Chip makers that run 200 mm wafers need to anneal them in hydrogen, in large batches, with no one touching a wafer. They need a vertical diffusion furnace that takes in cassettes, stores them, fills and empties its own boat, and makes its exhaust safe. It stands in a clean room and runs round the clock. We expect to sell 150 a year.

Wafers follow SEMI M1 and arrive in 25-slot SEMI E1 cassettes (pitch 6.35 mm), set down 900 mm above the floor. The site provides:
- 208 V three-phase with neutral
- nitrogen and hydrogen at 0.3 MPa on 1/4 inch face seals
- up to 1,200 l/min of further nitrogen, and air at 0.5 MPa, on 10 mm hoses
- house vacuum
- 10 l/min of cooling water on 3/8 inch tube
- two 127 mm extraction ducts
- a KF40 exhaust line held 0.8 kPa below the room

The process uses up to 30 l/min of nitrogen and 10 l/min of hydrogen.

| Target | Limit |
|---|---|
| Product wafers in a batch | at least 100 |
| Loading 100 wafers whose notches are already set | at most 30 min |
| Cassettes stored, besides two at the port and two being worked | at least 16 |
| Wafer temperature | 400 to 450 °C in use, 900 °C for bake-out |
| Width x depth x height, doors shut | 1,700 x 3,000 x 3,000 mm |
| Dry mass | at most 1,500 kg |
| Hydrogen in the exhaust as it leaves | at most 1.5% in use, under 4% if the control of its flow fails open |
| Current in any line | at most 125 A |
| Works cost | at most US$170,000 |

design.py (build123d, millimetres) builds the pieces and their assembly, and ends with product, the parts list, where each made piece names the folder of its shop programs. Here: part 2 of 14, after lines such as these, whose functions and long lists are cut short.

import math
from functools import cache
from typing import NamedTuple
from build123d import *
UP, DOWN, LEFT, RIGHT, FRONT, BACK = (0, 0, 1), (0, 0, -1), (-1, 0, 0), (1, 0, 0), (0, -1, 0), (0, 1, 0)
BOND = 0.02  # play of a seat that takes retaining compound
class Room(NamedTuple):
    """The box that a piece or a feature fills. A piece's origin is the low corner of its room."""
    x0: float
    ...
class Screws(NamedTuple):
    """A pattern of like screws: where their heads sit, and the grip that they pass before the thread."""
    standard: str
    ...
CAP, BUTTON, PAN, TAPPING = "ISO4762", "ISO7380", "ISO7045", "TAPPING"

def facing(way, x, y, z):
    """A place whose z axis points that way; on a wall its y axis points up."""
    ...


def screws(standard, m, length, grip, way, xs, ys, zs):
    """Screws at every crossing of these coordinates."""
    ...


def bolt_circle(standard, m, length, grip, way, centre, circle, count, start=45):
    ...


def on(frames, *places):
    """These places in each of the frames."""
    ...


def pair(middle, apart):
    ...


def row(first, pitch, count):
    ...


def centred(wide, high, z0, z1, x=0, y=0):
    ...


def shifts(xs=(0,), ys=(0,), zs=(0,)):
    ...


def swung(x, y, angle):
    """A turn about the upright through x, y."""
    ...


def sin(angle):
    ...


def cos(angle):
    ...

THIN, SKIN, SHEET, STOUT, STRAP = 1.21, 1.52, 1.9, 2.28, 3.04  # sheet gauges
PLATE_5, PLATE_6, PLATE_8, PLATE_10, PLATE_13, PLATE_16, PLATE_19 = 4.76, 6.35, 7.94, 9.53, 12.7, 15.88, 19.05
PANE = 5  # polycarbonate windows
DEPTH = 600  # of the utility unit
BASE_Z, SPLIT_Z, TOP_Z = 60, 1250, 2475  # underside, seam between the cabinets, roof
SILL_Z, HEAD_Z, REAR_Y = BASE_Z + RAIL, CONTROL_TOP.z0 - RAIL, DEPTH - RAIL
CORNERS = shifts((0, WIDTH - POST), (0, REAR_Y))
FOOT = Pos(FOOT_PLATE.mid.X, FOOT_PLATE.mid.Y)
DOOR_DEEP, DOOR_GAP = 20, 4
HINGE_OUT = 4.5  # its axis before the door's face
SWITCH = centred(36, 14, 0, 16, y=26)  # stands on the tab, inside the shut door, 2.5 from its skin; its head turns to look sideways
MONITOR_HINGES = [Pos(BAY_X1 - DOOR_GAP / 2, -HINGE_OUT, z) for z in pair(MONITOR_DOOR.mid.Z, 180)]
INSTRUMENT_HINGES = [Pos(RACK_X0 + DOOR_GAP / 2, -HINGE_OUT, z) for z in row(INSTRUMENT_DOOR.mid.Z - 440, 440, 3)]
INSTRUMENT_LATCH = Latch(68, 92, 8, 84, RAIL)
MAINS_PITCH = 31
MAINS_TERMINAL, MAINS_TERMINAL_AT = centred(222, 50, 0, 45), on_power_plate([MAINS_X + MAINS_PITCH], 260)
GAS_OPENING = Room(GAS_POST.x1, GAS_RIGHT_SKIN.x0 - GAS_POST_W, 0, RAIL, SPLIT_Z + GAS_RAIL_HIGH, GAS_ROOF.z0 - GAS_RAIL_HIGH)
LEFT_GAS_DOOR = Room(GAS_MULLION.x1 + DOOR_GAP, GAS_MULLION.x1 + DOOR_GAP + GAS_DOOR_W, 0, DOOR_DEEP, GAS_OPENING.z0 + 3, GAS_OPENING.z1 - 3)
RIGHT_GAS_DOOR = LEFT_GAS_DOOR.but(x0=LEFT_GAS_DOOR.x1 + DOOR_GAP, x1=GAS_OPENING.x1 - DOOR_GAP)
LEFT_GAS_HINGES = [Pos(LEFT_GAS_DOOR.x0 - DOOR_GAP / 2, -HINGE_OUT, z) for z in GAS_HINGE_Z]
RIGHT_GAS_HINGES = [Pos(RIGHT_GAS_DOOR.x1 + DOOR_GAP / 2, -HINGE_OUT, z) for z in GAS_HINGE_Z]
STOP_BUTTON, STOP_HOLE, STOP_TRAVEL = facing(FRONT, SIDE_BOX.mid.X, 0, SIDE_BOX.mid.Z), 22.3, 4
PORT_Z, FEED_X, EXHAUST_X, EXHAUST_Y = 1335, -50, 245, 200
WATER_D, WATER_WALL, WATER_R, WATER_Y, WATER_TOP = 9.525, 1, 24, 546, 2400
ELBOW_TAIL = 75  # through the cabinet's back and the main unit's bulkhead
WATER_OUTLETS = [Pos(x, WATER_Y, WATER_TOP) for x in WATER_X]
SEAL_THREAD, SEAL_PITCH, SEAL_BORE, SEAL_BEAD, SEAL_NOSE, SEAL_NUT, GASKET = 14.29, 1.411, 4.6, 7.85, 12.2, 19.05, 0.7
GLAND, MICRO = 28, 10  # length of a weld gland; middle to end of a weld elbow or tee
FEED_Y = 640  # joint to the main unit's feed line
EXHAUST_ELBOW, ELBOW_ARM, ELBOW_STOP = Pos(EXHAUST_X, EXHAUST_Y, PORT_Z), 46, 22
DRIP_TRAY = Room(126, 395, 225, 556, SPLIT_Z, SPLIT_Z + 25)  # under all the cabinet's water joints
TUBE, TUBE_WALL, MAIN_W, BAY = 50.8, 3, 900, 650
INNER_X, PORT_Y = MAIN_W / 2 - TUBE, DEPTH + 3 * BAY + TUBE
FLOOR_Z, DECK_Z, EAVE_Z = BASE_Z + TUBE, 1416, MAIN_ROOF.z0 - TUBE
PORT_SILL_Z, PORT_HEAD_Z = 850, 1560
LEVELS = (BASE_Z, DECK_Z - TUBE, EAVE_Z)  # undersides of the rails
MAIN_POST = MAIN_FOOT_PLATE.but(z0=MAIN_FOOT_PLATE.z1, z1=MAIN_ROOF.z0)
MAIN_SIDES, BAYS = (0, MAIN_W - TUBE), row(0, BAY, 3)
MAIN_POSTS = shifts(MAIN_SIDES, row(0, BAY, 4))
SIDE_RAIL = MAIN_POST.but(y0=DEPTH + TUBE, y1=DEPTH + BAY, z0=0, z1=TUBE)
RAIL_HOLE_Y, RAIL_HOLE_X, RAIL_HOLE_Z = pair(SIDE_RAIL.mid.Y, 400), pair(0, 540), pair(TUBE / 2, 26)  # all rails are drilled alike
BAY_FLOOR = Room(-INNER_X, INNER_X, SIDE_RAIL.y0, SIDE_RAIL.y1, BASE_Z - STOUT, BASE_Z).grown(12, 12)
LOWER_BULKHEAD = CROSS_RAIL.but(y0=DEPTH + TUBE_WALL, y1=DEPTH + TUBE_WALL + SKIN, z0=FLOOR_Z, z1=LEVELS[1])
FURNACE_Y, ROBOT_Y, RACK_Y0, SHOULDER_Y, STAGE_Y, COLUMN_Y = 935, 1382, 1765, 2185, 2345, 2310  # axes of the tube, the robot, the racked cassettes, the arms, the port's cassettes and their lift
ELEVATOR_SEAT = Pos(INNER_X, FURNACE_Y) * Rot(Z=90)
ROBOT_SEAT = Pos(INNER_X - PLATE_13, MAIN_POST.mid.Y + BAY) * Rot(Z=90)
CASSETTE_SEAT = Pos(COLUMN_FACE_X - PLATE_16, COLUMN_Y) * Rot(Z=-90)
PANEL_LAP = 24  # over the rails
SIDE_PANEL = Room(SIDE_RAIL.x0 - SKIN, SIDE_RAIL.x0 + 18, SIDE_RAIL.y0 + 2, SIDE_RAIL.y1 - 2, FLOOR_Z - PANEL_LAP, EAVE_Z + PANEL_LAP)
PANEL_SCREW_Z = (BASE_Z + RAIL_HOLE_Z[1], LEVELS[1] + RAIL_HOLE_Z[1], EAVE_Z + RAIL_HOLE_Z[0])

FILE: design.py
APRON = Room(2 - INNER_X, INNER_X - 2, PORT_Y - 18, PORT_Y + SKIN, SIDE_PANEL.z0, PORT_SILL_Z - TUBE + PANEL_LAP)
CONSOLE = APRON.but(z0=PORT_HEAD_Z + TUBE - PANEL_LAP, z1=SIDE_PANEL.z1)
END_PANEL_SCREWS = screws(BUTTON, 5, 8, SKIN, BACK, pair(0, 700), APRON.y1, (PANEL_SCREW_Z[0], PORT_SILL_Z - RAIL_HOLE_Z[1], PORT_HEAD_Z + RAIL_HOLE_Z[1], PANEL_SCREW_Z[2]))
SCREEN, SCREEN_BEZEL, SCREEN_CUT = facing(BACK, 170, APRON.y1, 1750), centred(330, 245, 0, 6), centred(310, 221, -60, 0)
SCREEN_GLASS = SCREEN_BEZEL.grown(-34, -26).but(z0=4)
PORT_STOP_BUTTON = facing(BACK, -300, APRON.y1, 1680)
SERVICE_SIDE, PORT_SIDE = Pos(-MAIN_W / 2, SIDE_RAIL.mid.Y) * Rot(Z=-90), Pos(0, PORT_Y) * Rot(Z=180)  # each door is laid out as if it faced -y
SERVICE_DOORWAY = Room(*pair(0, SIDE_RAIL.size[1]), 0, DOOR_DEEP, FLOOR_Z, LEVELS[1])
SERVICE_DOOR = SERVICE_DOORWAY.grown(x=-DOOR_GAP, z=-DOOR_GAP)
BOAT_FILTER = Room(*pair(SIDE_RAIL.mid.Y - FURNACE_Y, 300), SKIN, SKIN + 90, 480, 1200)  # on the door: it blows level air between the wafers of the lowered boat
BOAT_FILTER_SCREWS = screws(BUTTON, 5, 8, SKIN, FRONT, pair(BOAT_FILTER.mid.X, 270), 0, pair(BOAT_FILTER.mid.Z, 680))
BOAT_FILTER_HOLE = 6  # takes up the scatter of the filter's sheet case
BOAT_BLOWERS = [facing(FRONT, BOAT_FILTER.mid.X, 0, z) for z in pair(BOAT_FILTER.mid.Z, 360)]
PORT_DOOR = Room(-INNER_X, INNER_X, 0, DOOR_DEEP, PORT_SILL_Z, PORT_HEAD_Z).grown(x=-DOOR_GAP, z=-DOOR_GAP)
PORT_LIGHT = PORT_DOOR.grown(x=-124, z=-60).but(y1=SKIN)
PORT_PANE = PORT_LIGHT.grown(x=10, z=10).but(y0=SKIN, y1=SKIN + PANE)
MAIN_LATCH = INSTRUMENT_LATCH._replace(grip=TUBE)
MAIN_DOORS = ((SERVICE_SIDE, SERVICE_DOOR), (PORT_SIDE, PORT_DOOR))
MAIN_LATCHES = [side * facing(FRONT, door.x1 + DOOR_GAP - MAIN_LATCH.reach, 0, door.mid.Z) for side, door in MAIN_DOORS]
SERVICE_HINGES = on([SERVICE_SIDE], *shifts((SERVICE_DOOR.x0 - DOOR_GAP / 2,), (-HINGE_OUT,), row(SERVICE_DOOR.mid.Z - 480, 480, 3)))
PORT_HINGES = on([PORT_SIDE], *shifts((PORT_DOOR.x0 - DOOR_GAP / 2,), (-HINGE_OUT,), pair(PORT_DOOR.mid.Z, 500)))

# Clean air and the signal tower
SIDE_FILTER = Room(-140, 140, 0, 100, 120, 1355)
ROOF_FILTER, ROOF_FILTER_AT = centred(750, 300, 0, 100), Pos(0, 2125, TOP_Z)
ROOF_FILTER_SCREWS = screws(BUTTON, 3, 6, 2, UP, 0, pair(0, 320), 2)
TOWER, TOWER_D, TOWER_HIGH = Pos(-340, 2490, TOP_Z), 50, 190
TOWER_SCREWS = screws(CAP, 3, 8, 4, UP, pair(0, 64), 0, 4)

# Where the doors' fittings and the feet stand
LEFT_HINGES = INSTRUMENT_HINGES + LEFT_GAS_HINGES + SERVICE_HINGES + PORT_HINGES
RIGHT_HINGES = RIGHT_GAS_HINGES + MONITOR_HINGES
DOOR_STOPS = [facing(FRONT, 640, DOOR_DEEP, SILL_Z),
              *(facing(FRONT, x, DOOR_DEEP, GAS_OPENING.z1) * Rot(Z=180) for x in (LEFT_GAS_DOOR.x1 - 30, RIGHT_GAS_DOOR.x0 + 30)),
              *(side * facing(FRONT, door.x1 - 40, DOOR_DEEP, door.z1 + DOOR_GAP) * Rot(Z=180) for side, door in MAIN_DOORS),
              facing(FRONT, -200, DOOR_DEEP, HEAD_Z) * Rot(Z=180)]
SWITCHED_STOPS = DOOR_STOPS[1:5]  # the four doors that open on gas, heat or motion have an interlock switch
FEET = on(CORNERS, FOOT) + on(MAIN_POSTS, Pos(MAIN_POST.mid.X, MAIN_POST.mid.Y))
STOP_BUTTONS, STOP_THREAD = [STOP_BUTTON, PORT_STOP_BUTTON], 22

# The three lifts are built alike; on each, x runs across the column and y out of its face
SCREW_Y, SCREW_D, JOURNAL_D, DRIVE_END_D = 28, 20, 15, 12  # ball screw on BK15 and BF15 supports
SADDLE_HIGH, SADDLE_Y0, SADDLE_Y1, NUT_BOSS = 200, 30, 54, 52
GUIDE_W, GUIDE_HIGH, GUIDE_PITCH = 20, 17.5, 120  # size 20 profile rail
GUIDE_HOLE, GUIDE_SINK_D, GUIDE_SINK = 6, 9.5, 8.5  # its holes for M5, as it is sold
RAIL_ZONE, COLUMN_ZONE = 0.6, 0.3  # true position of those holes, as the long rails are ordered, and of their columns' threads, tapped in one set-up
GUIDE_BLOCK = Room(-22, 22, 4.6, SADDLE_Y0, -46, 46)
BLOCK_SCREWS = screws(CAP, 5, 20, 15, BACK, (-16, 16), SADDLE_Y0 + 15, (-25, 25))
BUFFER_D, BUFFER_HIGH, BUFFER_STUD = 20, 24, 12
SENSOR_D, SENSOR_PITCH, SENSOR_L, HOME_GAP, HOME_BESIDE = 8, 1, 29, 1, 16  # inductive sensor M8 x 1, screwed through the column beside the rail
SENSOR_NUT = PLATE_16 + GUIDE_BLOCK.y0 - HOME_GAP  # from its face to its lock nut
SUPPORT_EAR, FIXED_SUPPORT_L, FREE_SUPPORT_L = 10, 33, 20
FIXED_SUPPORT_SCREWS = screws(CAP, 6, 50, SCREW_Y + SUPPORT_EAR, BACK, (-27, 27), SUPPORT_EAR, (8, 23))
FREE_SUPPORT_SCREWS = screws(CAP, 6, 50, SCREW_Y + SUPPORT_EAR, BACK, (-27, 27), SUPPORT_EAR, -FREE_SUPPORT_L / 2)
COLUMN_FOOT_Z, SCREW_FOOT_Z = FLOOR_Z + 2, FLOOR_Z + 22  # where the column and the screw's thread begin
NUT_FLANGE = 10
JOURNAL_L, DRIVE_END_L, COUPLING_Z, MOTOR_PLATE_Z = 40, 20, 42, 84  # above the fixed support's shoulder
LOCK_NUT_Z = (FIXED_SUPPORT_L + 1, JOURNAL_L)  # the screw hangs from this nut, M15 x 1
MOTOR_PLATE = Room(-48, 48, -SCREW_Y, 34, MOTOR_PLATE_Z, MOTOR_PLATE_Z + PLATE_16)
MOTOR_PLATE_SCREWS = screws(CAP, 6, 30, PLATE_16, FRONT, (-40, 40), -SCREW_Y - PLATE_16, MOTOR_PLATE.mid.Z)
SERVO, SERVO_SPIGOT, SERVO_SHAFT, SERVO_SHAFT_L = centred(60, 60, 0, 136), 50, 14, 30
SERVO_SCREWS = bolt_circle(CAP, 5, 20, 7, UP, (0, 0, MOTOR_PLATE.z1 + 7), 70, 4)
SERVO_SEAT, MOTOR_WAY_R, NUT_PLAY = SERVO_SPIGOT + 0.05, 7, 0.1


class Lift(NamedTuple):
    seat: Location
    half: float  # half the column's width
    top: float  # of the column
    rails: tuple
    screw: float
    lead: float
    low: float  # the saddle's underside at the foot of the stroke
    stroke: float
    drawn: float  # how far up it stands

    @property
    def face(self):
        return self.seat * Pos(Y=PLATE_16)

    @property
    def shoulder(self):
        return self.low + self.stroke + SADDLE_HIGH + 20

    @property
    def saddle(self):
        return self.face * Pos(Z=self.low + self.drawn)

    @property
    def nut(self):
        """The ball nut's diameter, length, flange diameter and bolt circle."""
        return (36, 51, 58, 47) if self.lead == 5 else (39, 47, 62, 50)

    def on_screw(self, z):
        return self.face * Pos(self.screw, SCREW_Y, z)


ELEVATOR = Lift(ELEVATOR_SEAT, 105, 1510, (-85, 85), 0, 5, 145, 1032, 0)
ROBOT_LIFT = Lift(ROBOT_SEAT, 70, 1220, (46,), -22, 20, 145, 735, 60)
CASSETTE_LIFT = Lift(CASSETTE_SEAT, 70, EAVE_Z - 8, (46,), -22, 20, 144, 1712, 830)
LIFTS = (ELEVATOR, ROBOT_LIFT, CASSETTE_LIFT)
LIFT_HEADS = [lift.on_screw(lift.shoulder) for lift in LIFTS]
LIFT_FEET = [lift.on_screw(SCREW_FOOT_Z) for lift in LIFTS]
LIFT_NUTS = [lift.on_screw(lift.low + lift.drawn + SADDLE_HIGH) for lift in LIFTS]


def motor_way(lift):
    """The window in a column that gives the motor room."""
    return Room(*pair(lift.screw, 64), -PLATE_16, 0, lift.shoulder + MOTOR_PLATE.z0 - MOTOR_WAY_R, lift.shoulder + MOTOR_PLATE.z1 + SERVO.z1 + 40)


def block_places(lift):
    return shifts(lift.rails, zs=(GUIDE_BLOCK.z1, SADDLE_HIGH - GUIDE_BLOCK.z1))


def rail_places(lift):
    return on([lift.face], *shifts(lift.rails, zs=(lift.low,)))


def rail_screws(lift):
    long = lift.stroke + SADDLE_HIGH
    count = int((long - 20) / GUIDE_PITCH) + 1
    return screws(CAP, 5, 20, GUIDE_HIGH - GUIDE_SINK, BACK, 0, GUIDE_HIGH - GUIDE_SINK, row((long - (count - 1) * GUIDE_PITCH) / 2, GUIDE_PITCH, count))


def nut_screws(lift):
    """The 20 x 5 nut has the flange of DIN 69051, with six M6."""
    m, long, angles = (6, 30, (0, 45, 135, 180, 225, 315)) if lift is ELEVATOR else (5, 20, (30, 150, 210, 330))
    return Screws(CAP, m, long, NUT_FLANGE, [Rot(Z=a) * Pos(lift.nut[3] / 2, 0, NUT_FLANGE) for a in angles])


def buffer_places(lift):
    return [facing(BACK, lift.rails[-1], 0, z) for z in (lift.low - BUFFER_D / 2, lift.low + lift.stroke + SADDLE_HIGH + BUFFER_D / 2)]


def home_place(lift):
    """The face of the sensor that sees the lower guide block at the foot of the stroke."""
    return facing(BACK, lift.rails[-1] + (-HOME_BESIDE if lift is ELEVATOR else HOME_BESIDE), GUIDE_BLOCK.y0 - HOME_GAP, lift.low + 55)


def hub_screws(m, length, d, long):
    """The screws across the slits of a coupling's two hubs."""
    return screws(CAP, m, length, m + 0.6, BACK, 0.34 * d, m, (0.2 * long, 0.8 * long))


LIFT_COUPLING = (40, 44)
LIFT_COUPLINGS, LIFT_HUB_SCREWS = on(LIFT_HEADS, Pos(Z=COUPLING_Z)), hub_screws(4, 12, *LIFT_COUPLING)
GUIDE_BLOCKS = [place for lift in LIFTS for place in on([lift.saddle], *block_places(lift))]
BUFFERS = [place for lift in LIFTS for place in on([lift.face], *buffer_places(lift))]
HOME_SENSORS = [lift.face * home_place(lift) for lift in LIFTS]

# Saddle and cover of the robot's and the cassettes' lifts: the saddle reaches out beside the cover
SADDLE = Room(-60, 160, SADDLE_Y0, SADDLE_Y1, 0, SADDLE_HIGH)
SADDLE_STEP = SADDLE.but(x0=70, z0=122)
BEAM_SCREWS = screws(CAP, 8, 25, 10, UP, (103, 125, 147), SADDLE.mid.Y, SADDLE_STEP.z0 + 10)
SADDLE_WAY, SADDLE_WAY_D = facing(BACK, 125, SADDLE_Y1, 55), 25  # for a lead and its plug
COVER_Y = 60


def lift_cover(lift):
    return Room(-lift.half - THIN, lift.half - 2, -PLATE_16, COVER_Y, FLOOR_Z + 2, lift.shoulder + MOTOR_PLATE_Z - 2)


def lift_cover_screws(*covers):
    return screws(BUTTON, 4, 8, THIN, LEFT, covers[0].x0, -PLATE_16 / 2, [z for cover in covers for z in (cover.z0 + 12, cover.z1 - 12)])


ROBOT_COVER = lift_cover(ROBOT_LIFT)
CASSETTE_COVERS = ROBOT_COVER, lift_cover(CASSETTE_LIFT).but(z0=ROBOT_COVER.z1 + 1)


# Boat elevator: two cheeks reach round the heat shield to the arm
REACH = INNER_X - PLATE_16  # from the column's face to the furnace's axis
ELEVATOR_SADDLE = SADDLE.but(x0=-107, x1=107)
ELEVATOR_ARM = Room(ELEVATOR_SADDLE.x0, ELEVATOR_SADDLE.x1, 70, REACH + 100, 66, 66 + 25.4)
CHEEK = [(SADDLE_Y0, 0), (70, 0, 40), (REACH + 50, ELEVATOR_ARM.z0 - 4), (REACH + 50, ELEVATOR_ARM.z1), (120, ELEVATOR_ARM.z1, 30), (60, SADDLE_HIGH), (SADDLE_Y0, SADDLE_HIGH)]
CHEEK_HOLES = [*((SADDLE.mid.Y, z) for z in pair(SADDLE.mid.Z, 182)), *((y, ELEVATOR_ARM.mid.Z) for y in (90, 380))]
SHOULDER_D, SHOULDER_L, SHOULDER_FIT = 8, 30, 8.02  # shoulder screws hold the cap down on its springs; in reamed holes they keep the arm square to the column
CHEEK_BOLTS = Screws(CAP, 6, SHOULDER_L + 9, SHOULDER_L + 1, [facing((s, 0, 0), s * (ELEVATOR_SADDLE.x1 + PLATE_13), y, z) for s in (-1, 1) for y, z in CHEEK_HOLES])
HEAT_SHIELD = Room(-102, 102, COVER_Y, COVER_Y + SKIN, FLOOR_Z + 2, 1402)
SHIELD_SCREWS = screws(BUTTON, 5, 8, SKIN, BACK, (-48, 48), HEAT_SHIELD.y1, (HEAT_SHIELD.z0 + 10, HEAT_SHIELD.z1 - 10))
SHIELD_POSTS = on(SHIELD_SCREWS.places, Pos(Z=-HEAT_SHIELD.y1))
SEALED_SWITCH = ELEVATOR.face * facing(BACK, ELEVATOR.rails[0], 0, ELEVATOR.low + ELEVATOR.stroke + SADDLE_HIGH + 2 - SWITCH.y0)  # sees a guide block when the cap is shut

FURNACE = Pos(0, FURNACE_Y)
WAFER_D, WAFER_THICK = 200, 0.725  # SEMI M1
ARM_Z = ELEVATOR.low + ELEVATOR_ARM.z0
SPRING_D, SPRING_WIRE, SPRING_L, SPRING_TURNS = 19, 3, 25, 5  # 33 long when free
CAP_D, CAP_THICK, CAP_EDGE, CAP_Z, SEAT_DEEP = 380, 19, 1, ARM_Z + SHOULDER_L, 3
CAP_FLOAT = SHOULDER_L - ELEVATOR_ARM.size[2]
CAP_HOLES = bolt_circle(CAP, 6, 30, CAP_THICK, UP, (0, 0, CAP_THICK), 364, 4)  # hold the cap while its groove is milled
CAP_SPRINGS = on([FURNACE], *shifts((-75, 75), (-75, 75), (CAP_Z - SPRING_L,)))
SEAL_D, SEAL_CORD, GROOVE_W, GROOVE_DEEP, GROOVE_ANGLE = 300, 5, 9, 4, 60  # O-rings squeezed 20% in dovetail grooves
SEAL_HOLLOW = 3  # a hollow cord shuts under 360 N; the cap's springs leave 550 N over a full boat's weight
GROOVE_MOUTH, DROP_HOLE = GROOVE_W - 2 * GROOVE_DEEP * cos(GROOVE_ANGLE) / sin(GROOVE_ANGLE), GROOVE_W + 0.4
PEDESTAL_D, PEDESTAL_Z, QUARTZ_PLATE, QUARTZ_ROD, PEDESTAL_ROD_L = 240, CAP_Z + CAP_THICK - SEAT_DEEP, 10, 16, 223
PEDESTAL_SEAT_D, FIN_HOLE = PEDESTAL_D + 0.4, QUARTZ_ROD + 0.1
PEDESTAL_RODS = [Rot(Z=a) * Pos(90, 0) for a in (30, 150, 270)]
PEDESTAL_TOP_Z = PEDESTAL_Z + QUARTZ_PLATE + PEDESTAL_ROD_L
FIN_THICK, FIN_Z = 3, row(PEDESTAL_Z + 75, 40, 4)
BOAT_D, BOAT_EYE, BOAT_Z, BOAT_ROD_L = 224, 120, PEDESTAL_TOP_Z + QUARTZ_PLATE, 670
BOAT_SLOTS, BOAT_PITCH, BOAT_SLOT, FIRST_SLOT, SLOT_R = 120, 5.2, 2.5, 25, 101
BOAT_ROD_THICK = 10
BOAT_PIN_D, BOAT_PIN_L, BOAT_PIN_HOLE, BOAT_KEYWAY = 8, QUARTZ_PLATE + 8, 8.1, centred(12, 8.3, 0, QUARTZ_PLATE)
BOAT_PINS = [Rot(Z=a) * Pos(76, 0) for a in (90, 200, 340)]  # in radial slots they centre the boat hot or cold, and take it one way only
PEDESTAL_PIN, PEDESTAL_KEY = BOAT_PINS[0] * Pos(Z=CAP_THICK - SEAT_DEEP + QUARTZ_PLATE - BOAT_PIN_L), 8.8  # a fourth pin, in a blind hole of the cap, sets the pedestal's direction
BOAT_RODS = [Pos(SLOT_R + 1, 20), Pos(-SLOT_R - 1, 20) * Rot(Z=180), *(Rot(Z=a - 90) * Pos(SLOT_R + 1, 0) for a in (-35, 35))]  # open toward the robot
BOAT_LEVELS = row(BOAT_Z + QUARTZ_PLATE + FIRST_SLOT, BOAT_PITCH, BOAT_SLOTS)
BOAT_WAFERS = on([FURNACE], *shifts(zs=BOAT_LEVELS[-1:]))

# Manifold and process tube
CAP_PRESS = 2  # the elevator goes on so far after the cap has met the manifold
MOUTH_Z = CAP_Z + CAP_THICK + ELEVATOR.stroke - CAP_PRESS
MANIFOLD_BORE, MANIFOLD_D, MANIFOLD_HIGH, MANIFOLD_FLANGE, MOUTH_D, MANIFOLD_TOP_D = 284, 304, 90, 14, 350, 410
NECK_TOP = MANIFOLD_HIGH - MANIFOLD_FLANGE
MANIFOLD_OUTSIDE = [(d / 2, z) for d, span in ((MOUTH_D, (0, MANIFOLD_FLANGE)), (MANIFOLD_D, (MANIFOLD_FLANGE, NECK_TOP)), (MANIFOLD_TOP_D, (NECK_TOP, MANIFOLD_HIGH))) for z in span]
MANIFOLD = FURNACE * Pos(Z=MOUTH_Z)
TUBE_Z = MOUTH_Z + MANIFOLD_HIGH
TUBE_BORE, TUBE_D, TUBE_L, TUBE_FLANGE_D, TUBE_FLANGE, DOME_R = 270, 280, 930, 330, 12, 70
QUARTZ_WALL = (TUBE_D - TUBE_BORE) / 2
TUBE_OUTSIDE = [(TUBE_FLANGE_D / 2, 0), (TUBE_FLANGE_D / 2, TUBE_FLANGE), (TUBE_D / 2, TUBE_FLANGE, QUARTZ_WALL), (TUBE_D / 2, TUBE_L, DOME_R), (0, TUBE_L)]
TUBE_INSIDE = [(TUBE_BORE / 2, 0), (TUBE_BORE / 2, TUBE_L - QUARTZ_WALL, DOME_R - QUARTZ_WALL), (0, TUBE_L - QUARTZ_WALL)]
CUSHION, CUSHION_BORE = 0.5, 316  # a PTFE ring outside the O-ring keeps the quartz off the steel
FLANGE_TOP = CUSHION + TUBE_FLANGE
CLAMP_D, CLAMP_HIGH, CLAMP_SEAT = 366, 22, TUBE_FLANGE_D + 1
CLAMP_GAP, CLAMP_SQUEEZE = 1, 1.2  # the clamp lands on the manifold, and presses the flange only through a second hollow O-ring, with 430 N
CLAMP_POCKET = SEAL_D + 2 * SEAL_CORD + 0.2  # holds that ring by its outside
CLAMP_SCREWS = bolt_circle(CAP, 6, 30, CLAMP_HIGH, UP, (0, 0, MANIFOLD_HIGH + CLAMP_HIGH), 348, 6, 0)
HANGER_SCREWS = bolt_circle(CAP, 6, 30, MANIFOLD_FLANGE, DOWN, (0, 0, MANIFOLD_HIGH - MANIFOLD_FLANGE), 390, 4)
HANGER_L = DECK_Z - TUBE_Z
HANGERS = on(HANGER_SCREWS.repeated([MANIFOLD]).places, Pos(Z=-MANIFOLD_FLANGE - HANGER_L))
RING_R, RING_LEAN, RING_TAIL, RING_STUB = 165, 22, 20, 35  # a water ring behind each O-ring; it stops so many degrees short on each side
COOLING_RINGS = on([MANIFOLD], *shifts(zs=(MANIFOLD_FLANGE + WATER_D / 2, NECK_TOP - WATER_D / 2)))
HALF_RINGS = on(COOLING_RINGS, Pos(), Rot(Y=180))
RING_GAP = (RING_R + WATER_R) * sin(RING_LEAN) - RING_TAIL * cos(RING_LEAN) - WATER_R
RING_END_Y = -(RING_R + WATER_R) * cos(RING_LEAN) - RING_TAIL * sin(RING_LEAN) - RING_STUB
RING_ENDS = on(HALF_RINGS, facing(FRONT, RING_GAP, RING_END_Y, 0))
RING_LINK = [tuple((RING_ENDS[k] * Pos(Z=out)).position) for k, out in ((1, 0), (1, WATER_R + RING_TAIL), (2, WATER_R + RING_TAIL), (2, 0))]  # from the lower ring to the upper
INJECTOR_D, INJECTOR_WALL, INJECTOR_BEND, INJECTOR_R, INLET_D, INLET_L = 6, 1, 12, 129, 16, 28
INJECTOR_SEAT, INJECTOR_SOCKET = INJECTOR_D + 0.3, 22
INLET_PORT = facing(LEFT, -MANIFOLD_BORE / 2, FURNACE_Y, PORT_Z)
MANIFOLD_INLET = INLET_PORT * Pos(Z=INLET_L + GLAND)
FEED_NUT = MANIFOLD_INLET * Pos(Z=GASKET) * Rot(X=180)
INJECTOR = [(-MANIFOLD_BORE / 2 - 22, FURNACE_Y, PORT_Z), (-INJECTOR_R, FURNACE_Y, PORT_Z), (-INJECTOR_R, FURNACE_Y, TUBE_Z + TUBE_L - DOME_R)]
PROFILE_TURN = swung(0, FURNACE_Y, 30)  # the profile thermocouple stands like the injector, in a port of its own
PROFILE_PORT, PROFILE_TAIL = PROFILE_TURN * INLET_PORT, INLET_L + 4
EYE_D, EYE_BORE, EYE_L = TUBE_BORE - 2 * INJECTOR_R, INJECTOR_D + 2, 40  # an eye on the tube's wall keeps each of the two upright
GUIDE_EYES = on([Pos(), PROFILE_TURN], Pos(INJECTOR[-1]) * Pos(-BOND, 0, -100))
FEED_LINE = [(x, y, PORT_Z) for x, y in ((FEED_X, FEED_Y + GASKET + GLAND), (FEED_X, 700), (-255, 700), (-255, FURNACE_Y), (FEED_NUT.position.X - GLAND, FURNACE_Y))]
OUTLET_ANGLE, UNION_Y, UNION_STOP = -30, 697, 3
OUTLET_PORT = facing((cos(OUTLET_ANGLE), sin(OUTLET_ANGLE), 0), 0, FURNACE_Y, PORT_Z) * Pos(Z=MANIFOLD_BORE / 2)
EXHAUST_STUB = [tuple(OUTLET_PORT.position), (EXHAUST_X, FURNACE_Y + EXHAUST_X * sin(OUTLET_ANGLE) / cos(OUTLET_ANGLE), PORT_Z), (EXHAUST_X, UNION_Y + UNION_STOP, PORT_Z)]
EXHAUST_PIPE = [(EXHAUST_X, UNION_Y - UNION_STOP, PORT_Z), (EXHAUST_X, EXHAUST_Y + ELBOW_STOP, PORT_Z)]

# Deck and heater: four zones of 6 kW, each between a line and neutral (120 V)
DECK = Room(1 - INNER_X, INNER_X - 1, DEPTH + 6, DEPTH + BAY + TUBE - 6, DECK_Z, DECK_Z + PLATE_13)
THROAT_D, THROAT_SEAT, HEATER_FLANGE_D = 286, 350, 584  # a fibre collar lines the flange and the deck, so that no steel faces the tube
HEATER = FURNACE * Pos(Z=DECK.z1 + PLATE_13) * Rot(Z=180)  # its terminals face the service side
HEATER_SCREWS = bolt_circle(CAP, 8, 25, PLATE_13, UP, (0, 0, 0), 560, 4)
ZONE_HIGH, LINING_D, LEDGE, PLUG_HIGH = 220, 520, 14, 88
ZONES = shifts(zs=row(0, ZONE_HIGH, 4))
SHELL_BORE, SHELL_HIGH = LINING_D + 0.4, len(ZONES) * ZONE_HIGH + PLUG_HIGH
SHELL_D = SHELL_BORE + 2 * SKIN
COIL_D, COIL_WIRE, COIL_PITCH, COIL_TURNS, COIL_Z, COIL_TAIL = 360, 3.5, 13, 14, 24, 5  # 2.4 ohms
COIL_GROWTH = 4.5  # room in the combs: at 1100 C the turns' radius grows by 3
LINING_BORE = COIL_D + 32
COMB = Room(COIL_D / 2 - 4, LINING_BORE / 2, -5, 5, LEDGE, len(ZONES) * ZONE_HIGH - COIL_PITCH)  # ceramic combs carry the turns
COMB_SLOT = COIL_WIRE + 0.2
COMBS = [Rot(Z=a) * Pos(Z=COIL_PITCH / 4 * (1 - cos(a) if a < 180 else 3 + cos(a))) for a in range(30, 360, 60)]
TERMINAL_D, TERMINAL_OUT, LUG_THREAD, LUG_RUN_OUT = 7.938, 40, 12, 2.5
BUSH_D, BUSH_SEAT, BUSH_HOLE, BUSH_DEEP, PROBE_D, PROBE_SEAT, PROBE_HOLE = 15.8, 16, 17, 70, 8, 8.2, 10  # both are cemented into the lining
TERMINALS = [facing(RIGHT, SHELL_D / 2, 0, z) for z in (COIL_Z, COIL_Z + COIL_TURNS * COIL_PITCH)]
PROBE, PROBE_L = Rot(Z=20) * facing(RIGHT, SHELL_D / 2, 0, COIL_Z + (COIL_TURNS + 1) * COIL_PITCH / 2), 72  # between two turns, and outside them when they are hot
JACKET_D, JACKET_PITCH, JACKET_TURNS, JACKET_TAIL = WATER_D, ZONE_HIGH / 2, 3, 110
JACKETS = on([HEATER], *shifts(zs=row(60, 2 * ZONE_HIGH, 2)))
JACKET_ENDS = {end: facing(way, (SHELL_D + JACKET_D) / 2, way[1] * JACKET_TAIL, z) for end, way, z in (("foot", FRONT, 0), ("head", BACK, JACKET_TURNS * JACKET_PITCH))}
HOSE_ENDS = {  # every water hose ends in a compression fitting
    **{(f"Water elbow-{k}", "tail"): place * facing(BACK, 0, ELBOW_TAIL, 0) for k, place in enumerate(WATER_OUTLETS, 1)},
    **{(f"Cooling half ring-{k}", "tail"): RING_ENDS[k - 1] for k in (1, 4)},
    **{(f"Water jacket-{k}", name): place * end for k, place in enumerate(JACKETS, 1) for name, end in JACKET_ENDS.items()}}
LEAK_SENSORS = [Pos(355, 280, DRIP_TRAY.z0 + SKIN), Pos(-262, 760, DECK.z1)]

# Scavenger: a hood round the manifold and all its gas joints; the gas cabinet's extraction draws air in past the cap's seal and out through a duct
HOOD, HOOD_MOUTH = Room(-270, 270, LOWER_BULKHEAD.y1 + 1, FURNACE_Y + 215, DECK_Z - 121.5, DECK_Z - 4), MOUTH_D + 22
LIP, HOOD_LIP_Y = 24, (720, 990)  # folded feet take the screws of the hood and of the screen
HOOD_NOTCH = HOOD.but(x0=-250, x1=-200, y0=DEPTH, y1=HOOD.y0 + 20)  # for the leads
HOOD_SCREWS = screws(BUTTON, 5, 8, SKIN, DOWN, pair(0, HOOD.size[0] + LIP), (HOOD_LIP_Y[0] + 15, HOOD_LIP_Y[1] - 15), DECK_Z - SKIN)
HOOD_DUCT, HOOD_DUCT_D, HOOD_DUCT_L = facing(FRONT, 25, LOWER_BULKHEAD.y1, 1328), 57.15, 48
MOUTH_DETECTOR, MOUTH_DETECTOR_D = facing(BACK, -130, LOWER_BULKHEAD.y1, 1330), 36

# Between the hot boat and the cables on the bulkhead stands a polished screen
CABLE_SCREEN, SCREEN_LEG_W = Room(-340, 300, LOWER_BULKHEAD.y1 + 120, LOWER_BULKHEAD.y1 + 120 + THIN, 420, 1190), 240
CABLE_SCREEN_SCREWS = screws(BUTTON, 5, 8, THIN, BACK, 0, LOWER_BULKHEAD.y1 + THIN, pair(CABLE_SCREEN.mid.Z, CABLE_SCREEN.size[2] + LIP))


class Rotary(NamedTuple):
    """An air rotary table: its body, its table's diameter and top, and the screws of its feet."""
    body: Room
    table: float
    top: float
    feet: Screws


# Shutter under the furnace's mouth
SHUTTER_DRIVE = Rotary(centred(84, 170, 0, 62), 75, 75, screws(CAP, 8, 25, 15, UP, 0, (-65, 65), 15))
SHUTTER_AT, SHUTTER_SWING, SHUTTER_D, SHUTTER_POST_L = facing(DOWN, -330, 1090, DECK_Z), 65, 300, 58
SHUTTER_BLADE = SHUTTER_AT * Pos(Z=SHUTTER_DRIVE.top + SHUTTER_POST_L)
SHUTTER_SCREWS = bolt_circle(CAP, 6, 70, SHUTTER_POST_L + STRAP, UP, (0, 0, SHUTTER_DRIVE.top + SHUTTER_POST_L + STRAP), 55, 4)

# Wafer robot, drawn parked; on its head, y is the way the forks reach
ROBOT_BEAM_Z = ROBOT_LIFT.low + ROBOT_LIFT.drawn + SADDLE_STEP.z0 + PLATE_19
TURNTABLE, TURNTABLE_SIZE, TURNTABLE_HIGH, TURNTABLE_BORE = Pos(0, ROBOT_Y, ROBOT_BEAM_Z) * Rot(Z=90), 85, 55, 33
TURNTABLE_SCREWS = screws(CAP, 5, 20, 12, UP, (-35, 35), (-35, 35), 12)
HEAD = TURNTABLE * Pos(Z=TURNTABLE_HIGH + PLATE_10)
FORK_STROKE, SLIDE_Y0, SLIDE_L = 340, -110, 46
SLIDE_Y, SLIDE_END = SLIDE_Y0 + SLIDE_L / 2, SLIDE_Y0 + SLIDE_L + FORK_STROKE
HEAD_BASE = Room(-75, 75, SLIDE_Y0 - PLATE_8, SLIDE_END + PLATE_8, -PLATE_10, 0)
HEAD_SCREWS = bolt_circle(CAP, 5, 10, PLATE_10 - 5.5, UP, (0, 0, -5.5), 55, 4, 0)
TAIL_PLATE = HEAD_BASE.but(y1=SLIDE_Y0, z0=0, z1=44)
NOSE_PLATE = HEAD_BASE.but(y0=SLIDE_END, z0=0, z1=32)
END_PLATE_SCREWS = screws(CAP, 4, 16, PLATE_10, DOWN, (-22, 22), (TAIL_PLATE.mid.Y, NOSE_PLATE.mid.Y), HEAD_BASE.z0)
SLIDE_X, LEAD_X, LEAD_Z, LEAD_D, FORK_LEAD = (22, -22), (54, -54), 22, 8, 8  # the single fork's side, then the four forks'
SLIDE_RAIL_W, SLIDE_RAIL_HIGH = 15, 10  # size 15 miniature rail
SLIDE_RAIL_SCREWS = screws(CAP, 3, 12, 5.5, UP, 0, row((SLIDE_Y0 + SLIDE_END) / 2 - 180, 120, 4), 5.5)
SLIDE_BLOCK = centred(32, 43, 4, 16, y=SLIDE_Y)
SLIDE_BLOCK_SCREWS = screws(CAP, 3, 8, 5, UP, (-12.5, 12.5), pair(SLIDE_Y, 20), SLIDE_BLOCK.z1 + 5)
FORK_MOTORS, FORK_MOTOR_SEAT = [facing(BACK, x, TAIL_PLATE.y0, LEAD_Z) for x in LEAD_X], 22.1
FORK_MOTOR_SCREWS = Screws(CAP, 3, 8, PLATE_8 - 3.5, [Pos(corner, corner, PLATE_8 - 3.5) for corner in pair(0, 31)])  # NEMA 17
LEAD_NUTS = [facing(BACK, x, SLIDE_Y0 + SLIDE_L - 8, LEAD_Z) for x in LEAD_X]
LEAD_NUT_SCREWS = bolt_circle(CAP, 3, 8, 3.5, UP, (0, 0, 3.5), 16, 2, 0)
LEAD_JOURNAL, LEAD_BEARING, LEAD_END_GAP = 5.9, 6, 1.5  # each screw's plain end runs in the acetal nose plate, and its thread stops short of it
SMALL_SENSOR_D, SMALL_SENSOR_PITCH, SMALL_SENSOR_L, SMALL_GAP = 4, 0.5, 20, 0.3  # inductive sensor M4 x 0.5; its face lies so far inside the plate that stops the slide
SLIDE_SENSORS = [facing(BACK, x, SLIDE_Y0 - SMALL_GAP, 21) for x in (16, -16)]  # each sees its carriage drawn right back

# Forks: the middle one slides alone, the other four spread from the boat's pitch to the cassette's
CASSETTE_PITCH = 6.35
SPREAD = 2 * (CASSETTE_PITCH - BOAT_PITCH)  # of an outer fork
FORK_THICK, FINGER, HOLDER_HIGH, STACK_Z = 2, 2.5, 12, 44
FORK_Z = STACK_Z + SPREAD + 2 * HOLDER_HIGH  # middle plane of the middle fork
FORK_PLANE, WAFER_Y = HEAD * Pos(Z=FORK_Z), ROBOT_Y - FURNACE_Y - FORK_STROKE
HOLDER = Room(-65, -39, -22, 22, 0, HOLDER_HIGH)
HOLDERS = [FORK_PLANE * Pos(Y=SLIDE_Y) * Rot(X=a) for a in (0, 180)]
HOLDER_LEVELS = [FORK_PLANE * Pos(HOLDER.mid.X, SLIDE_Y, k * HOLDER_HIGH) for k in (1, 0, -1, -2)]
PITCH_ROD_D, PITCH_BUSH_D, PITCH_SCREW_D, PITCH_LEAD = 4, 8, 5, 2
OUTER_THREAD, INNER_THREAD = 6, 8  # pitch 0.5; the inner nuts pass over the outer threads, each from its own end, before the screw's journal is fixed in the rotor
PITCH_NUT_D, PITCH_NUT_L, WICK_HOLE = 12, 8, 2.5  # the screw goes into the holders with its nuts on; with the forks on a gauge, retaining compound is wicked in

PITCH_NUTS = on(HOLDER_LEVELS, Pos(Z=(HOLDER_HIGH - PITCH_NUT_L) / 2))
WICK_HOLES = [facing(LEFT, HOLDER.x0, 0, z) for z in pair(HOLDER_HIGH, 16)]  # in an inner and an outer holder
PITCH_RODS, PITCH_ROD_L, PITCH_ROD_SEAT, PITCH_ROD_DRILL = shifts(ys=(-16, 16)), 64, 6, 3.9
PITCH_ROD_SEATS = on([Pos(HOLDER.mid.X, SLIDE_Y, STACK_Z)], *PITCH_RODS)
PITCH_PLATE = Room(HEAD_BASE.x0, -36, SLIDE_Y0, SLIDE_Y0 + SLIDE_L, 2 * FORK_Z - STACK_Z, 2 * FORK_Z - STACK_Z + PLATE_6)
PITCH_PLATE_SCREWS = screws(CAP, 3, 12, PLATE_6, UP, PITCH_PLATE.x0 + 4, pair(SLIDE_Y, 32), PITCH_PLATE.z1)
PITCH_MOTOR, PITCH_MOTOR_SEAT = facing(DOWN, HOLDER.mid.X, SLIDE_Y, PITCH_PLATE.z1), 16.1
PITCH_MOTOR_SCREWS = Screws(CAP, 2.5, 6, PLATE_6 - 3, [Pos(corner, corner, PLATE_6 - 3) for corner in pair(0, 23)])  # NEMA 11
PITCH_SENSOR = facing(DOWN, HOLDER.x1 - 3.5, SLIDE_Y - 18.5, PITCH_PLATE.z0 + SMALL_GAP)  # sees the top holder fully spread
TAIL_W = 14  # of the block on each fork's tail; the middle fork's finger ends beside their way
MIDDLE_FINGER = Room(TAIL_W / 2 + 2, 51, *pair(SLIDE_Y, 44), FORK_Z - FORK_THICK / 2 - STOUT, FORK_Z - FORK_THICK / 2)
FINGER_SCREWS = screws(CAP, 3, 8, STOUT, UP, MIDDLE_FINGER.x1 - 5, pair(SLIDE_Y, 30), MIDDLE_FINGER.z1)
FORKS = on([FORK_PLANE], *shifts(zs=row(2 * BOAT_PITCH, -BOAT_PITCH, 5)))

# Vacuum: from a gallery in each carriage a short hose goes to a block on each fork's tail; a groove under the fork, shut by a bonded strip, leads on to a pocket under the wafer
FORK_TAIL, FOIL, SUCTION_Y, SUCTION_HOLE = SLIDE_Y0 - 5, 0.3, WAFER_Y - 42, 2
SUCTION_POCKET = centred(44, 22, FORK_THICK / 2 - 0.2, FORK_THICK, y=SUCTION_Y)
FORK_GROOVE = Room(-1.5, 1.5, FORK_TAIL - 2, SUCTION_Y + 2, -FORK_THICK, 0.2)
FORK_STRIP = Room(-5, 5, FORK_TAIL, SUCTION_Y + 6, -FORK_THICK / 2, FOIL - FORK_THICK / 2)
GALLERY_Y, BARB_PITCH, BARB_THREAD, ELBOW_THREAD, PORT_DEEP = SLIDE_Y0 + 16, 7.5, 3, 5, 5
GALLERIES = [Pos(60, GALLERY_Y, FORK_Z + 9), Pos(PITCH_PLATE.x0 + 4, GALLERY_Y, PITCH_PLATE.z0)]  # their mouths
BARB_SEATS = [facing(FRONT, GALLERIES[k != 0].position.X, SLIDE_Y0, FORK_Z + k * BARB_PITCH) for k in (2, 1, 0, -1, -2)]
TAIL_BLOCK = Room(*pair(0, TAIL_W), FORK_TAIL - 9, SLIDE_Y0, *pair(0, BOAT_PITCH - 0.4))  # bonded over the tail and the groove's mouth, and tapped for a hose barb
TAIL_BARB = facing(FRONT, 0, TAIL_BLOCK.y0, 0)

# Cassette transfer: two folding arms on one beam; on each, x runs from the shoulder to the elbow and z up from the beam
BEAM_Z = CASSETTE_LIFT.low + CASSETTE_LIFT.drawn + SADDLE_STEP.z0 + PLATE_19
SHOULDER_X, LANE_X = 265, (-205, 205)
ARM_BEAM = Room(-300, 300, *pair(SHOULDER_Y, 70), BEAM_Z - PLATE_19, BEAM_Z)
ARMS = [Pos(-SHOULDER_X, SHOULDER_Y, BEAM_Z), Pos(SHOULDER_X, SHOULDER_Y, BEAM_Z) * Rot(Z=180)]
LINK, LINK_W, LINK_WALL, LINK_GAP = 179.4, 72, 2.5, 2  # a belt of 168 teeth sets the length
LOWER_TOP, UPPER_TOP, ELBOW_TOP, ELBOW_CAP = 54, 100, 118, 60
SLEEVE_D, SLEEVE_L, SLEEVE_FLANGE_D, JOINT_FLANGE, SHAFT_FLANGE_D, COLLAR_L = 23, 35, 40, 5, 30, 1
BEARING_BORE, BEARING_D, BEARING_W, BEARING_RACE = 10, 19, 5, 12.9  # 6800
ROOT_BORE, ROOT_BEARING_D, ROOT_BEARING_W, ROOT_RACE = 15, 28, 7, 19.2  # 6902 at the shoulder, which takes 14 N m from a loaded arm at full reach
ROOT_SLEEVE_D, ROOT_SLEEVE_FLANGE_D, ROOT_FLANGE_D = 34, 52, 37
WRIST_SEAT, SPACER_BORE = SLEEVE_D + 0.1, BEARING_BORE + 0.1
JOINT_HIGH = SLEEVE_L + COLLAR_L + JOINT_FLANGE  # from a sleeve's seat to its shaft's
WRIST_Z = UPPER_TOP + 2 * JOINT_FLANGE + COLLAR_L
SLEEVES = [Pos(), Pos(LINK, 0, LOWER_TOP), Pos(Z=UPPER_TOP + JOINT_FLANGE) * Rot(X=180)]  # shoulder, elbow, wrist
JOINT_SHAFTS = [Pos(Z=JOINT_HIGH), Pos(LINK, 0, LOWER_TOP + JOINT_HIGH), Pos(Z=WRIST_Z)]
JOINT_BEARINGS = on(on(ARMS, *SLEEVES[1:]), *shifts(zs=(0, SLEEVE_L - BEARING_W)))
ROOT_BEARINGS = on(ARMS, *shifts(zs=(0, SLEEVE_L - ROOT_BEARING_W)))
ROOT_SLEEVE_SCREWS = bolt_circle(CAP, 4, 16, 11.5, DOWN, (0, 0, -11.5), 43, 3, 0)
ROOT_SCREWS = bolt_circle(CAP, 4, 12, 7, UP, (0, 0, 7), 28, 3, 0)
ARM_SENSORS = on(ARMS, Pos(40, 26, SENSOR_NUT - PLATE_19))  # in the beam: the lower link's edge passes over it once in the stroke
SLEEVE_SCREWS = bolt_circle(CAP, 4, 16, 11.5, DOWN, (0, 0, -11.5), 32, 3, 0)
UPPER_ROOF = 7
WRIST_SLEEVE_SCREWS = bolt_circle(CAP, 4, 12, UPPER_ROOF, DOWN, (0, 0, UPPER_TOP - UPPER_ROOF), 32, 3, 0)
SHAFT_SCREWS = bolt_circle(CAP, 4, 12, 7, UP, (0, 0, 7), 21, 3, 0)
BELT_PITCH, BELT_W, BELT_BACK, PITCH_LINE, PULLEY_W, PULLEY_TEETH = 3, 9, 1.2, 0.38, 11, (64, 32)  # HTD 3M
BELT_Z = (JOINT_FLANGE, LOWER_TOP + JOINT_FLANGE)  # undersides of the pulleys
BELT_SLANT = math.degrees(math.acos((PULLEY_TEETH[0] - PULLEY_TEETH[1]) * BELT_PITCH / math.tau / LINK))  # where the belt leaves the pulleys
TAKE_UP_HOLE, TAKE_UP_SINK = 5.5, 10  # a link is drawn outward on its shaft's flange, by up to 0.75, until its belt is taut, and then screwed down
JOINT_SHAFT_L, WRIST_SHAFT_L = LOWER_TOP + JOINT_HIGH - BELT_Z[0], WRIST_Z - BELT_Z[1]
SET_SCREW, SET_SCREW_L, SHAFT_FLAT, SET_SCREW_WAY = 4, 8, 4.6, 5  # a set screw bears on a flat, so far from the axis; it is reached through the link's end
SET_SCREW_SEAT = facing(RIGHT, SHAFT_FLAT, 0, PULLEY_W / 2)
SHAFT_PULLEYS = [Pos(LINK, 0, BELT_Z[0]), Pos(Z=BELT_Z[1]) * Rot(Z=180)]  # elbow, wrist
SLEEVE_KNURL = (JOINT_FLANGE + 3, JOINT_FLANGE + PULLEY_W)  # the standing pulleys are pressed onto a straight knurl
LINK_VENT, ELBOW_SLOT = 3, centred(9, LINK_W, UPPER_TOP, ELBOW_TOP, x=LINK - 22)
LINK_COVERS = [Pos(Z=LINK_GAP), Pos(LINK, 0, LOWER_TOP + LINK_GAP) * Rot(Z=180)]
LINK_COVER_SCREWS = screws(BUTTON, 3, 6, THIN, DOWN, pair(LINK / 2, 64), 0, 0)
LANTERN = centred(56, 56, -PLATE_19 - 58, -PLATE_19)  # windowed housing of the coupling
LANTERN_BORE, LANTERN_HOLE, GEARHEAD_D, ARM_COUPLING = 41, 5, 42, (28, 30)
ARM_COUPLINGS, ARM_HUB_SCREWS = on(ARMS, Pos(Z=LANTERN.z0 + 12)), hub_screws(3, 8, *ARM_COUPLING)
ARM_MOTOR_SCREWS = screws(CAP, 4, 70, LANTERN.size[2] + 4, DOWN, pair(0, 44), pair(0, 44), LANTERN.z0 - 4)
HAND_X, HAND_REACH, HAND_Z = SHOULDER_X + LANE_X[0], 160, 180  # a cassette's axis lies so far before the wrist
HANDS = shifts(LANE_X, (SHOULDER_Y,), (BEAM_Z,))
HAND = Room(-75, 75, -HAND_REACH - 60, 90 - HAND_REACH, HAND_Z - PLATE_6, HAND_Z)
RAMP_Y = (30, -30, -66, -125)  # its low end passes under a front shelf's tube with the hand lifted by HAND_CLEAR
RAMP_SCREWS = Screws(CAP, 4, 12, PLATE_5, [facing(way, x, y, z) for way, y, z in ((UP, 16, WRIST_Z + PLATE_13 + PLATE_5), (DOWN, -92, HAND.z0 - PLATE_5)) for x in (-25, 25)])
H_BAR, GUIDE_LEAD_IN = 80, 2  # across the cassette's foot bar; the chamfer that leads it in
HAND_GUIDE, HAND_GUIDES = centred(22, 12, 0, 8), shifts(pair(0, 78), pair(-HAND_REACH, H_BAR + 13), (HAND_Z,))
ARM_RANGE = [math.degrees(math.asin((y + HAND_REACH - SHOULDER_Y) / 2 / LINK)) for y in (RACK_Y0, STAGE_Y)]
HAND_SENSOR_D, HAND_SENSOR_L, HAND_SENSOR_SUNK = 12, 45, 1  # laser sensor M12 x 1
HAND_SENSORS = shifts(pair(0, 544), (SHOULDER_Y - 70,), (BEAM_Z - HAND_SENSOR_SUNK,))  # each looks up at a rear foot of the cassette on the drawn-back hand: there, and seated
BEAM_EAR = Room(-14, 14, -14, 40, HAND_SENSOR_SUNK - PLATE_19, HAND_SENSOR_SUNK)

# Cassette, SEMI E1: 25 slots, the first 25.4 above the foot
CASSETTE_HIGH, CASSETTE_SLOT, CASSETTE_FIRST = 203, 1.8, 25.4
CASSETTE_WALL = [(116.5, -110), (116.5, -100), (106, -100), (106, 30), (72, 85), (72, 109), (62, 109), (62, 72), (95, 22), (95, -110)]
NEST = [(117.5, -110.5), (117.5, -99), (107, -99), (107, 31, 6), (78, 78)]
HAND_WAY = 160  # the cut-out that a hand rises through

# Stocker: 14 places on the rear rack, 4 over the port, 2 on the port stage and 2 on the swivels
RACK_X = INNER_X - SKIN
REAR_SHELF = Room(-RACK_X, RACK_X, 1640, 1875, -20, 0)
REAR_SHELVES = shifts(zs=row(720, 240, 7))
FRONT_SHELF = REAR_SHELF.but(y0=2228, y1=2510)
FRONT_SHELVES = shifts(zs=(900, 1740, 2160))
SHELF_TUBE, SHELF_TUBE_WALL = 22.225, 2  # a square tube behind the hands' cut-outs, and their folded inner edges, carry the middle of each front shelf
SHELF_BEAM = Room(2 * STOUT - RACK_X, RACK_X - 2 * STOUT, FRONT_SHELF.y1 - 5 - SHELF_TUBE, FRONT_SHELF.y1 - 5, -STOUT - SHELF_TUBE, -STOUT)
SEAT_SWITCH_D, SEAT_SWITCH_PITCH, SEAT_SWITCH_L, SEAT_STROKE = 5, 0.5, 16, 1.5
SEAT_HOLES = on(shifts(LANE_X, (STAGE_Y,)), Pos(-100, -95), Pos(100, 15))  # under opposite corners of each cassette: both switches close only if it lies in its nest
SEAT_SWITCHES = on(FRONT_SHELVES[:1], *SEAT_HOLES)
RACK_WALLS = shifts((-INNER_X, RACK_X))
REAR_WALL = REAR_SHELF.but(x0=0, x1=SKIN, y1=SIDE_RAIL.y1 + BAY - 3, z0=BAY_FLOOR.z1, z1=EAVE_Z + 30)
RACK_BACK = REAR_SHELF.but(y0=REAR_SHELF.y0 - THIN, y1=REAR_SHELF.y0, z0=940, z1=2400)
FRONT_WALL = REAR_WALL.but(y0=SIDE_RAIL.y0 + 2 * BAY + 3, y1=FRONT_SHELF.y1)
WALL_WINDOW = FRONT_WALL.but(y0=2060, y1=2150, z0=2380, z1=2420)  # for the console's cables
WALL_SCREWS = Screws(BUTTON, 5, 8, SKIN, [facing((-s, 0, 0), s * RACK_X, y + bay, z) for bay, ys in zip(BAYS[1:], (RAIL_HOLE_Y[1:] * 2, RAIL_HOLE_Y))
                                           for s in (-1, 1) for y, z in zip(ys, PANEL_SCREW_Z[1:])])
FRONT_SHELF_SCREWS = Screws(BUTTON, 3, 6, STOUT, [facing((-s, 0, 0), s * (RACK_X - STOUT), y, -12) for s in (-1, 1) for y in pair(FRONT_SHELF.mid.Y, 220)])
SWIVEL, SWIVEL_Z, SWIVEL_ARM = 35, 480, 90  # a swivel turns its cassette to face the robot
SWIVEL_DRIVE = Rotary(centred(50, 92, 0, 34), 45, 47, screws(CAP, 5, 20, 13, UP, 0, (-32, 32), 13))
SWIVEL_FLOOR = PLATE_10 - 2  # under the cassette
SWIVELS = shifts(LANE_X, (RACK_Y0 - SWIVEL_ARM,), (SWIVEL_Z,))
SWIVEL_DRIVES = [place * Pos(Z=-SWIVEL_FLOOR - SWIVEL_DRIVE.top) * Rot(Z=a) for place, a in zip(SWIVELS, (90, -90))]
SWIVEL_SCREWS = bolt_circle(CAP, 5, 20, SWIVEL_FLOOR, UP, (0, 0, SWIVEL_DRIVE.top + SWIVEL_FLOOR), 32, 2, 0)
SWIVEL_BRACKET = Room(-28, 28, -50, RACK_X - LANE_X[1], -40, 0)
ALIGNER, ALIGNER_BODY, CHUCK_Z = Pos(0, 2 * ROBOT_Y - FURNACE_Y, 250), Room(-47, 47, -50, 135, 0, 165), 190
ALIGNER_SCREWS = screws(CAP, 5, 10, STRAP, DOWN, 0, (-35, 45), -STRAP)
STAND_HALF = 130
STAND_SCREWS = screws(BUTTON, 4, 8, STRAP, UP, pair(0, 2 * STAND_HALF + 32), ALIGNER.position.Y, BAY_FLOOR.z1 + STRAP)
CASSETTES = on(SWIVELS, Pos(Y=SWIVEL_ARM))
CASSETTE_WAFERS = on(CASSETTES[:1], Pos(Z=CASSETTE_FIRST - CASSETTE_SLOT / 2 + 24 * CASSETTE_PITCH))

# Taught places of the lifts, from where they are drawn
HAND_CLEAR = 16  # a hand passes so far under a shelf
AT_PORT, AT_RACK = (shelf.position.Z - HAND_CLEAR - BEAM_Z - HAND_Z for shelf in (FRONT_SHELVES[0], REAR_SHELVES[4]))
AT_CASSETTE = SWIVEL_Z + CASSETTE_FIRST + 10.5 * CASSETTE_PITCH - FORK_PLANE.position.Z
AT_BOAT = BOAT_LEVELS[-8] - FORK_THICK / 2 - FORK_PLANE.position.Z


class Port(NamedTuple):
    """Where a harness ends on a unit, in the unit's own frame: the plug or terminal, the place (z the way out, x along the pins), and the nets from pin 1 on."""
    by: str
    place: Location
    nets: str = ""
    pins: tuple = ()  # where single terminals stand

    @property
    def size(self):
        """A plug's width and height, and how far it goes into its socket and stands out of it."""
        return (3.81 * len(self.nets.split()) + 1, 11, 6, 10) if self.by == PLUGGABLE else PLUGS.get(self.by, (0, 0, 0, 0))


class Steps(NamedTuple):
    """Box clamps in a closed shoulder at each end of a unit, IP20: a ferrule goes in and no finger."""
    body: Room
    poles: int
    shoulder: float
    m: float
    tiers: int = 1  # conductors that each pole takes

    @property
    def pitch(self):
        return self.body.size[0] / (self.poles + 0.2)

    def entries(self, way):
        return [Vector(self.body.mid.X + (k - (self.poles - 1) / 2) * self.pitch, way[1] * self.body.y1, z) for z in row(self.shoulder - 14, -14, self.tiers) for k in range(self.poles)]

    def port(self, way, nets, first=0):
        return terminals("ferrule", way, nets, self.entries(way)[first:])


def aimed(way, along, x, y, z):
    """A place whose z axis points that way, and its x axis along the other."""
    return Location(Plane((x, y, z), x_dir=along, z_dir=way))


def terminals(by, way, nets, spots):
    """Single terminals that stand on faces toward the unit's z, or are entered against the way out."""
    spots = [Vector(spot) for spot in spots[:len(nets.split())]]
    return Port(by, aimed(way, RIGHT if way[2] else UP, *sum(spots, Vector()) / len(spots)), nets, spots)


def rear_plug(case, nets, x=0, y=0):
    return Port(PLUGGABLE, facing(DOWN, x, y, case.z0), nets)


def hose_port(place):
    return Port("fitting", place)


def numbered(nets, count):
    return " ".join(nets.replace("#", str(k)) for k in range(1, count + 1))


# Sockets and terminals of the bought units
PLUGGABLE = "pluggable 3.81"
PLUGS = {"D-sub 9": (31.5, 15, 6, 34), "D-sub 15": (39.5, 15, 6, 34), "D-sub 25": (53.5, 15, 6, 34), "C13": (25, 17, 17, 44), "M17": (21, 21, 10, 52), "Mini-Fit 2x8": (35, 10, 9, 11)}
PLUGS |= {f"M8 {pins}": (11, 11, 7, 30) for pins in (3, 4, 5)}
BUS = "+24V_A 0V 485_A 485_B"
MAINS_POLES, MAINS_CLAMP_Z, MAINS_ENTRY, BRANCH_ENTRY = row(-3 * MAINS_PITCH, MAINS_PITCH, 7), 25, 11, 8.5  # PE L1 L2 L3 N PE, and the zones' neutral from behind the breaker; both PE are bridged to the plate
MAINS_IN, MAINS_OUT = ([(x, y, MAINS_CLAMP_Z) for x in poles] for y, poles in ((MAINS_TERMINAL.y0, MAINS_POLES), (MAINS_TERMINAL.y1, MAINS_POLES[1:5])))
EARTH_OUT = [(x, MAINS_TERMINAL.y1, z) for z in pair(MAINS_CLAMP_Z, 12) for x in pair(MAINS_POLES[0], 12)]
HEATER_OUT = [(MAINS_POLES[5], MAINS_TERMINAL.y1, MAINS_CLAMP_Z), *((x, MAINS_TERMINAL.y1, z) for z in pair(MAINS_CLAMP_Z, 14) for x in pair(MAINS_POLES[6], 14))]
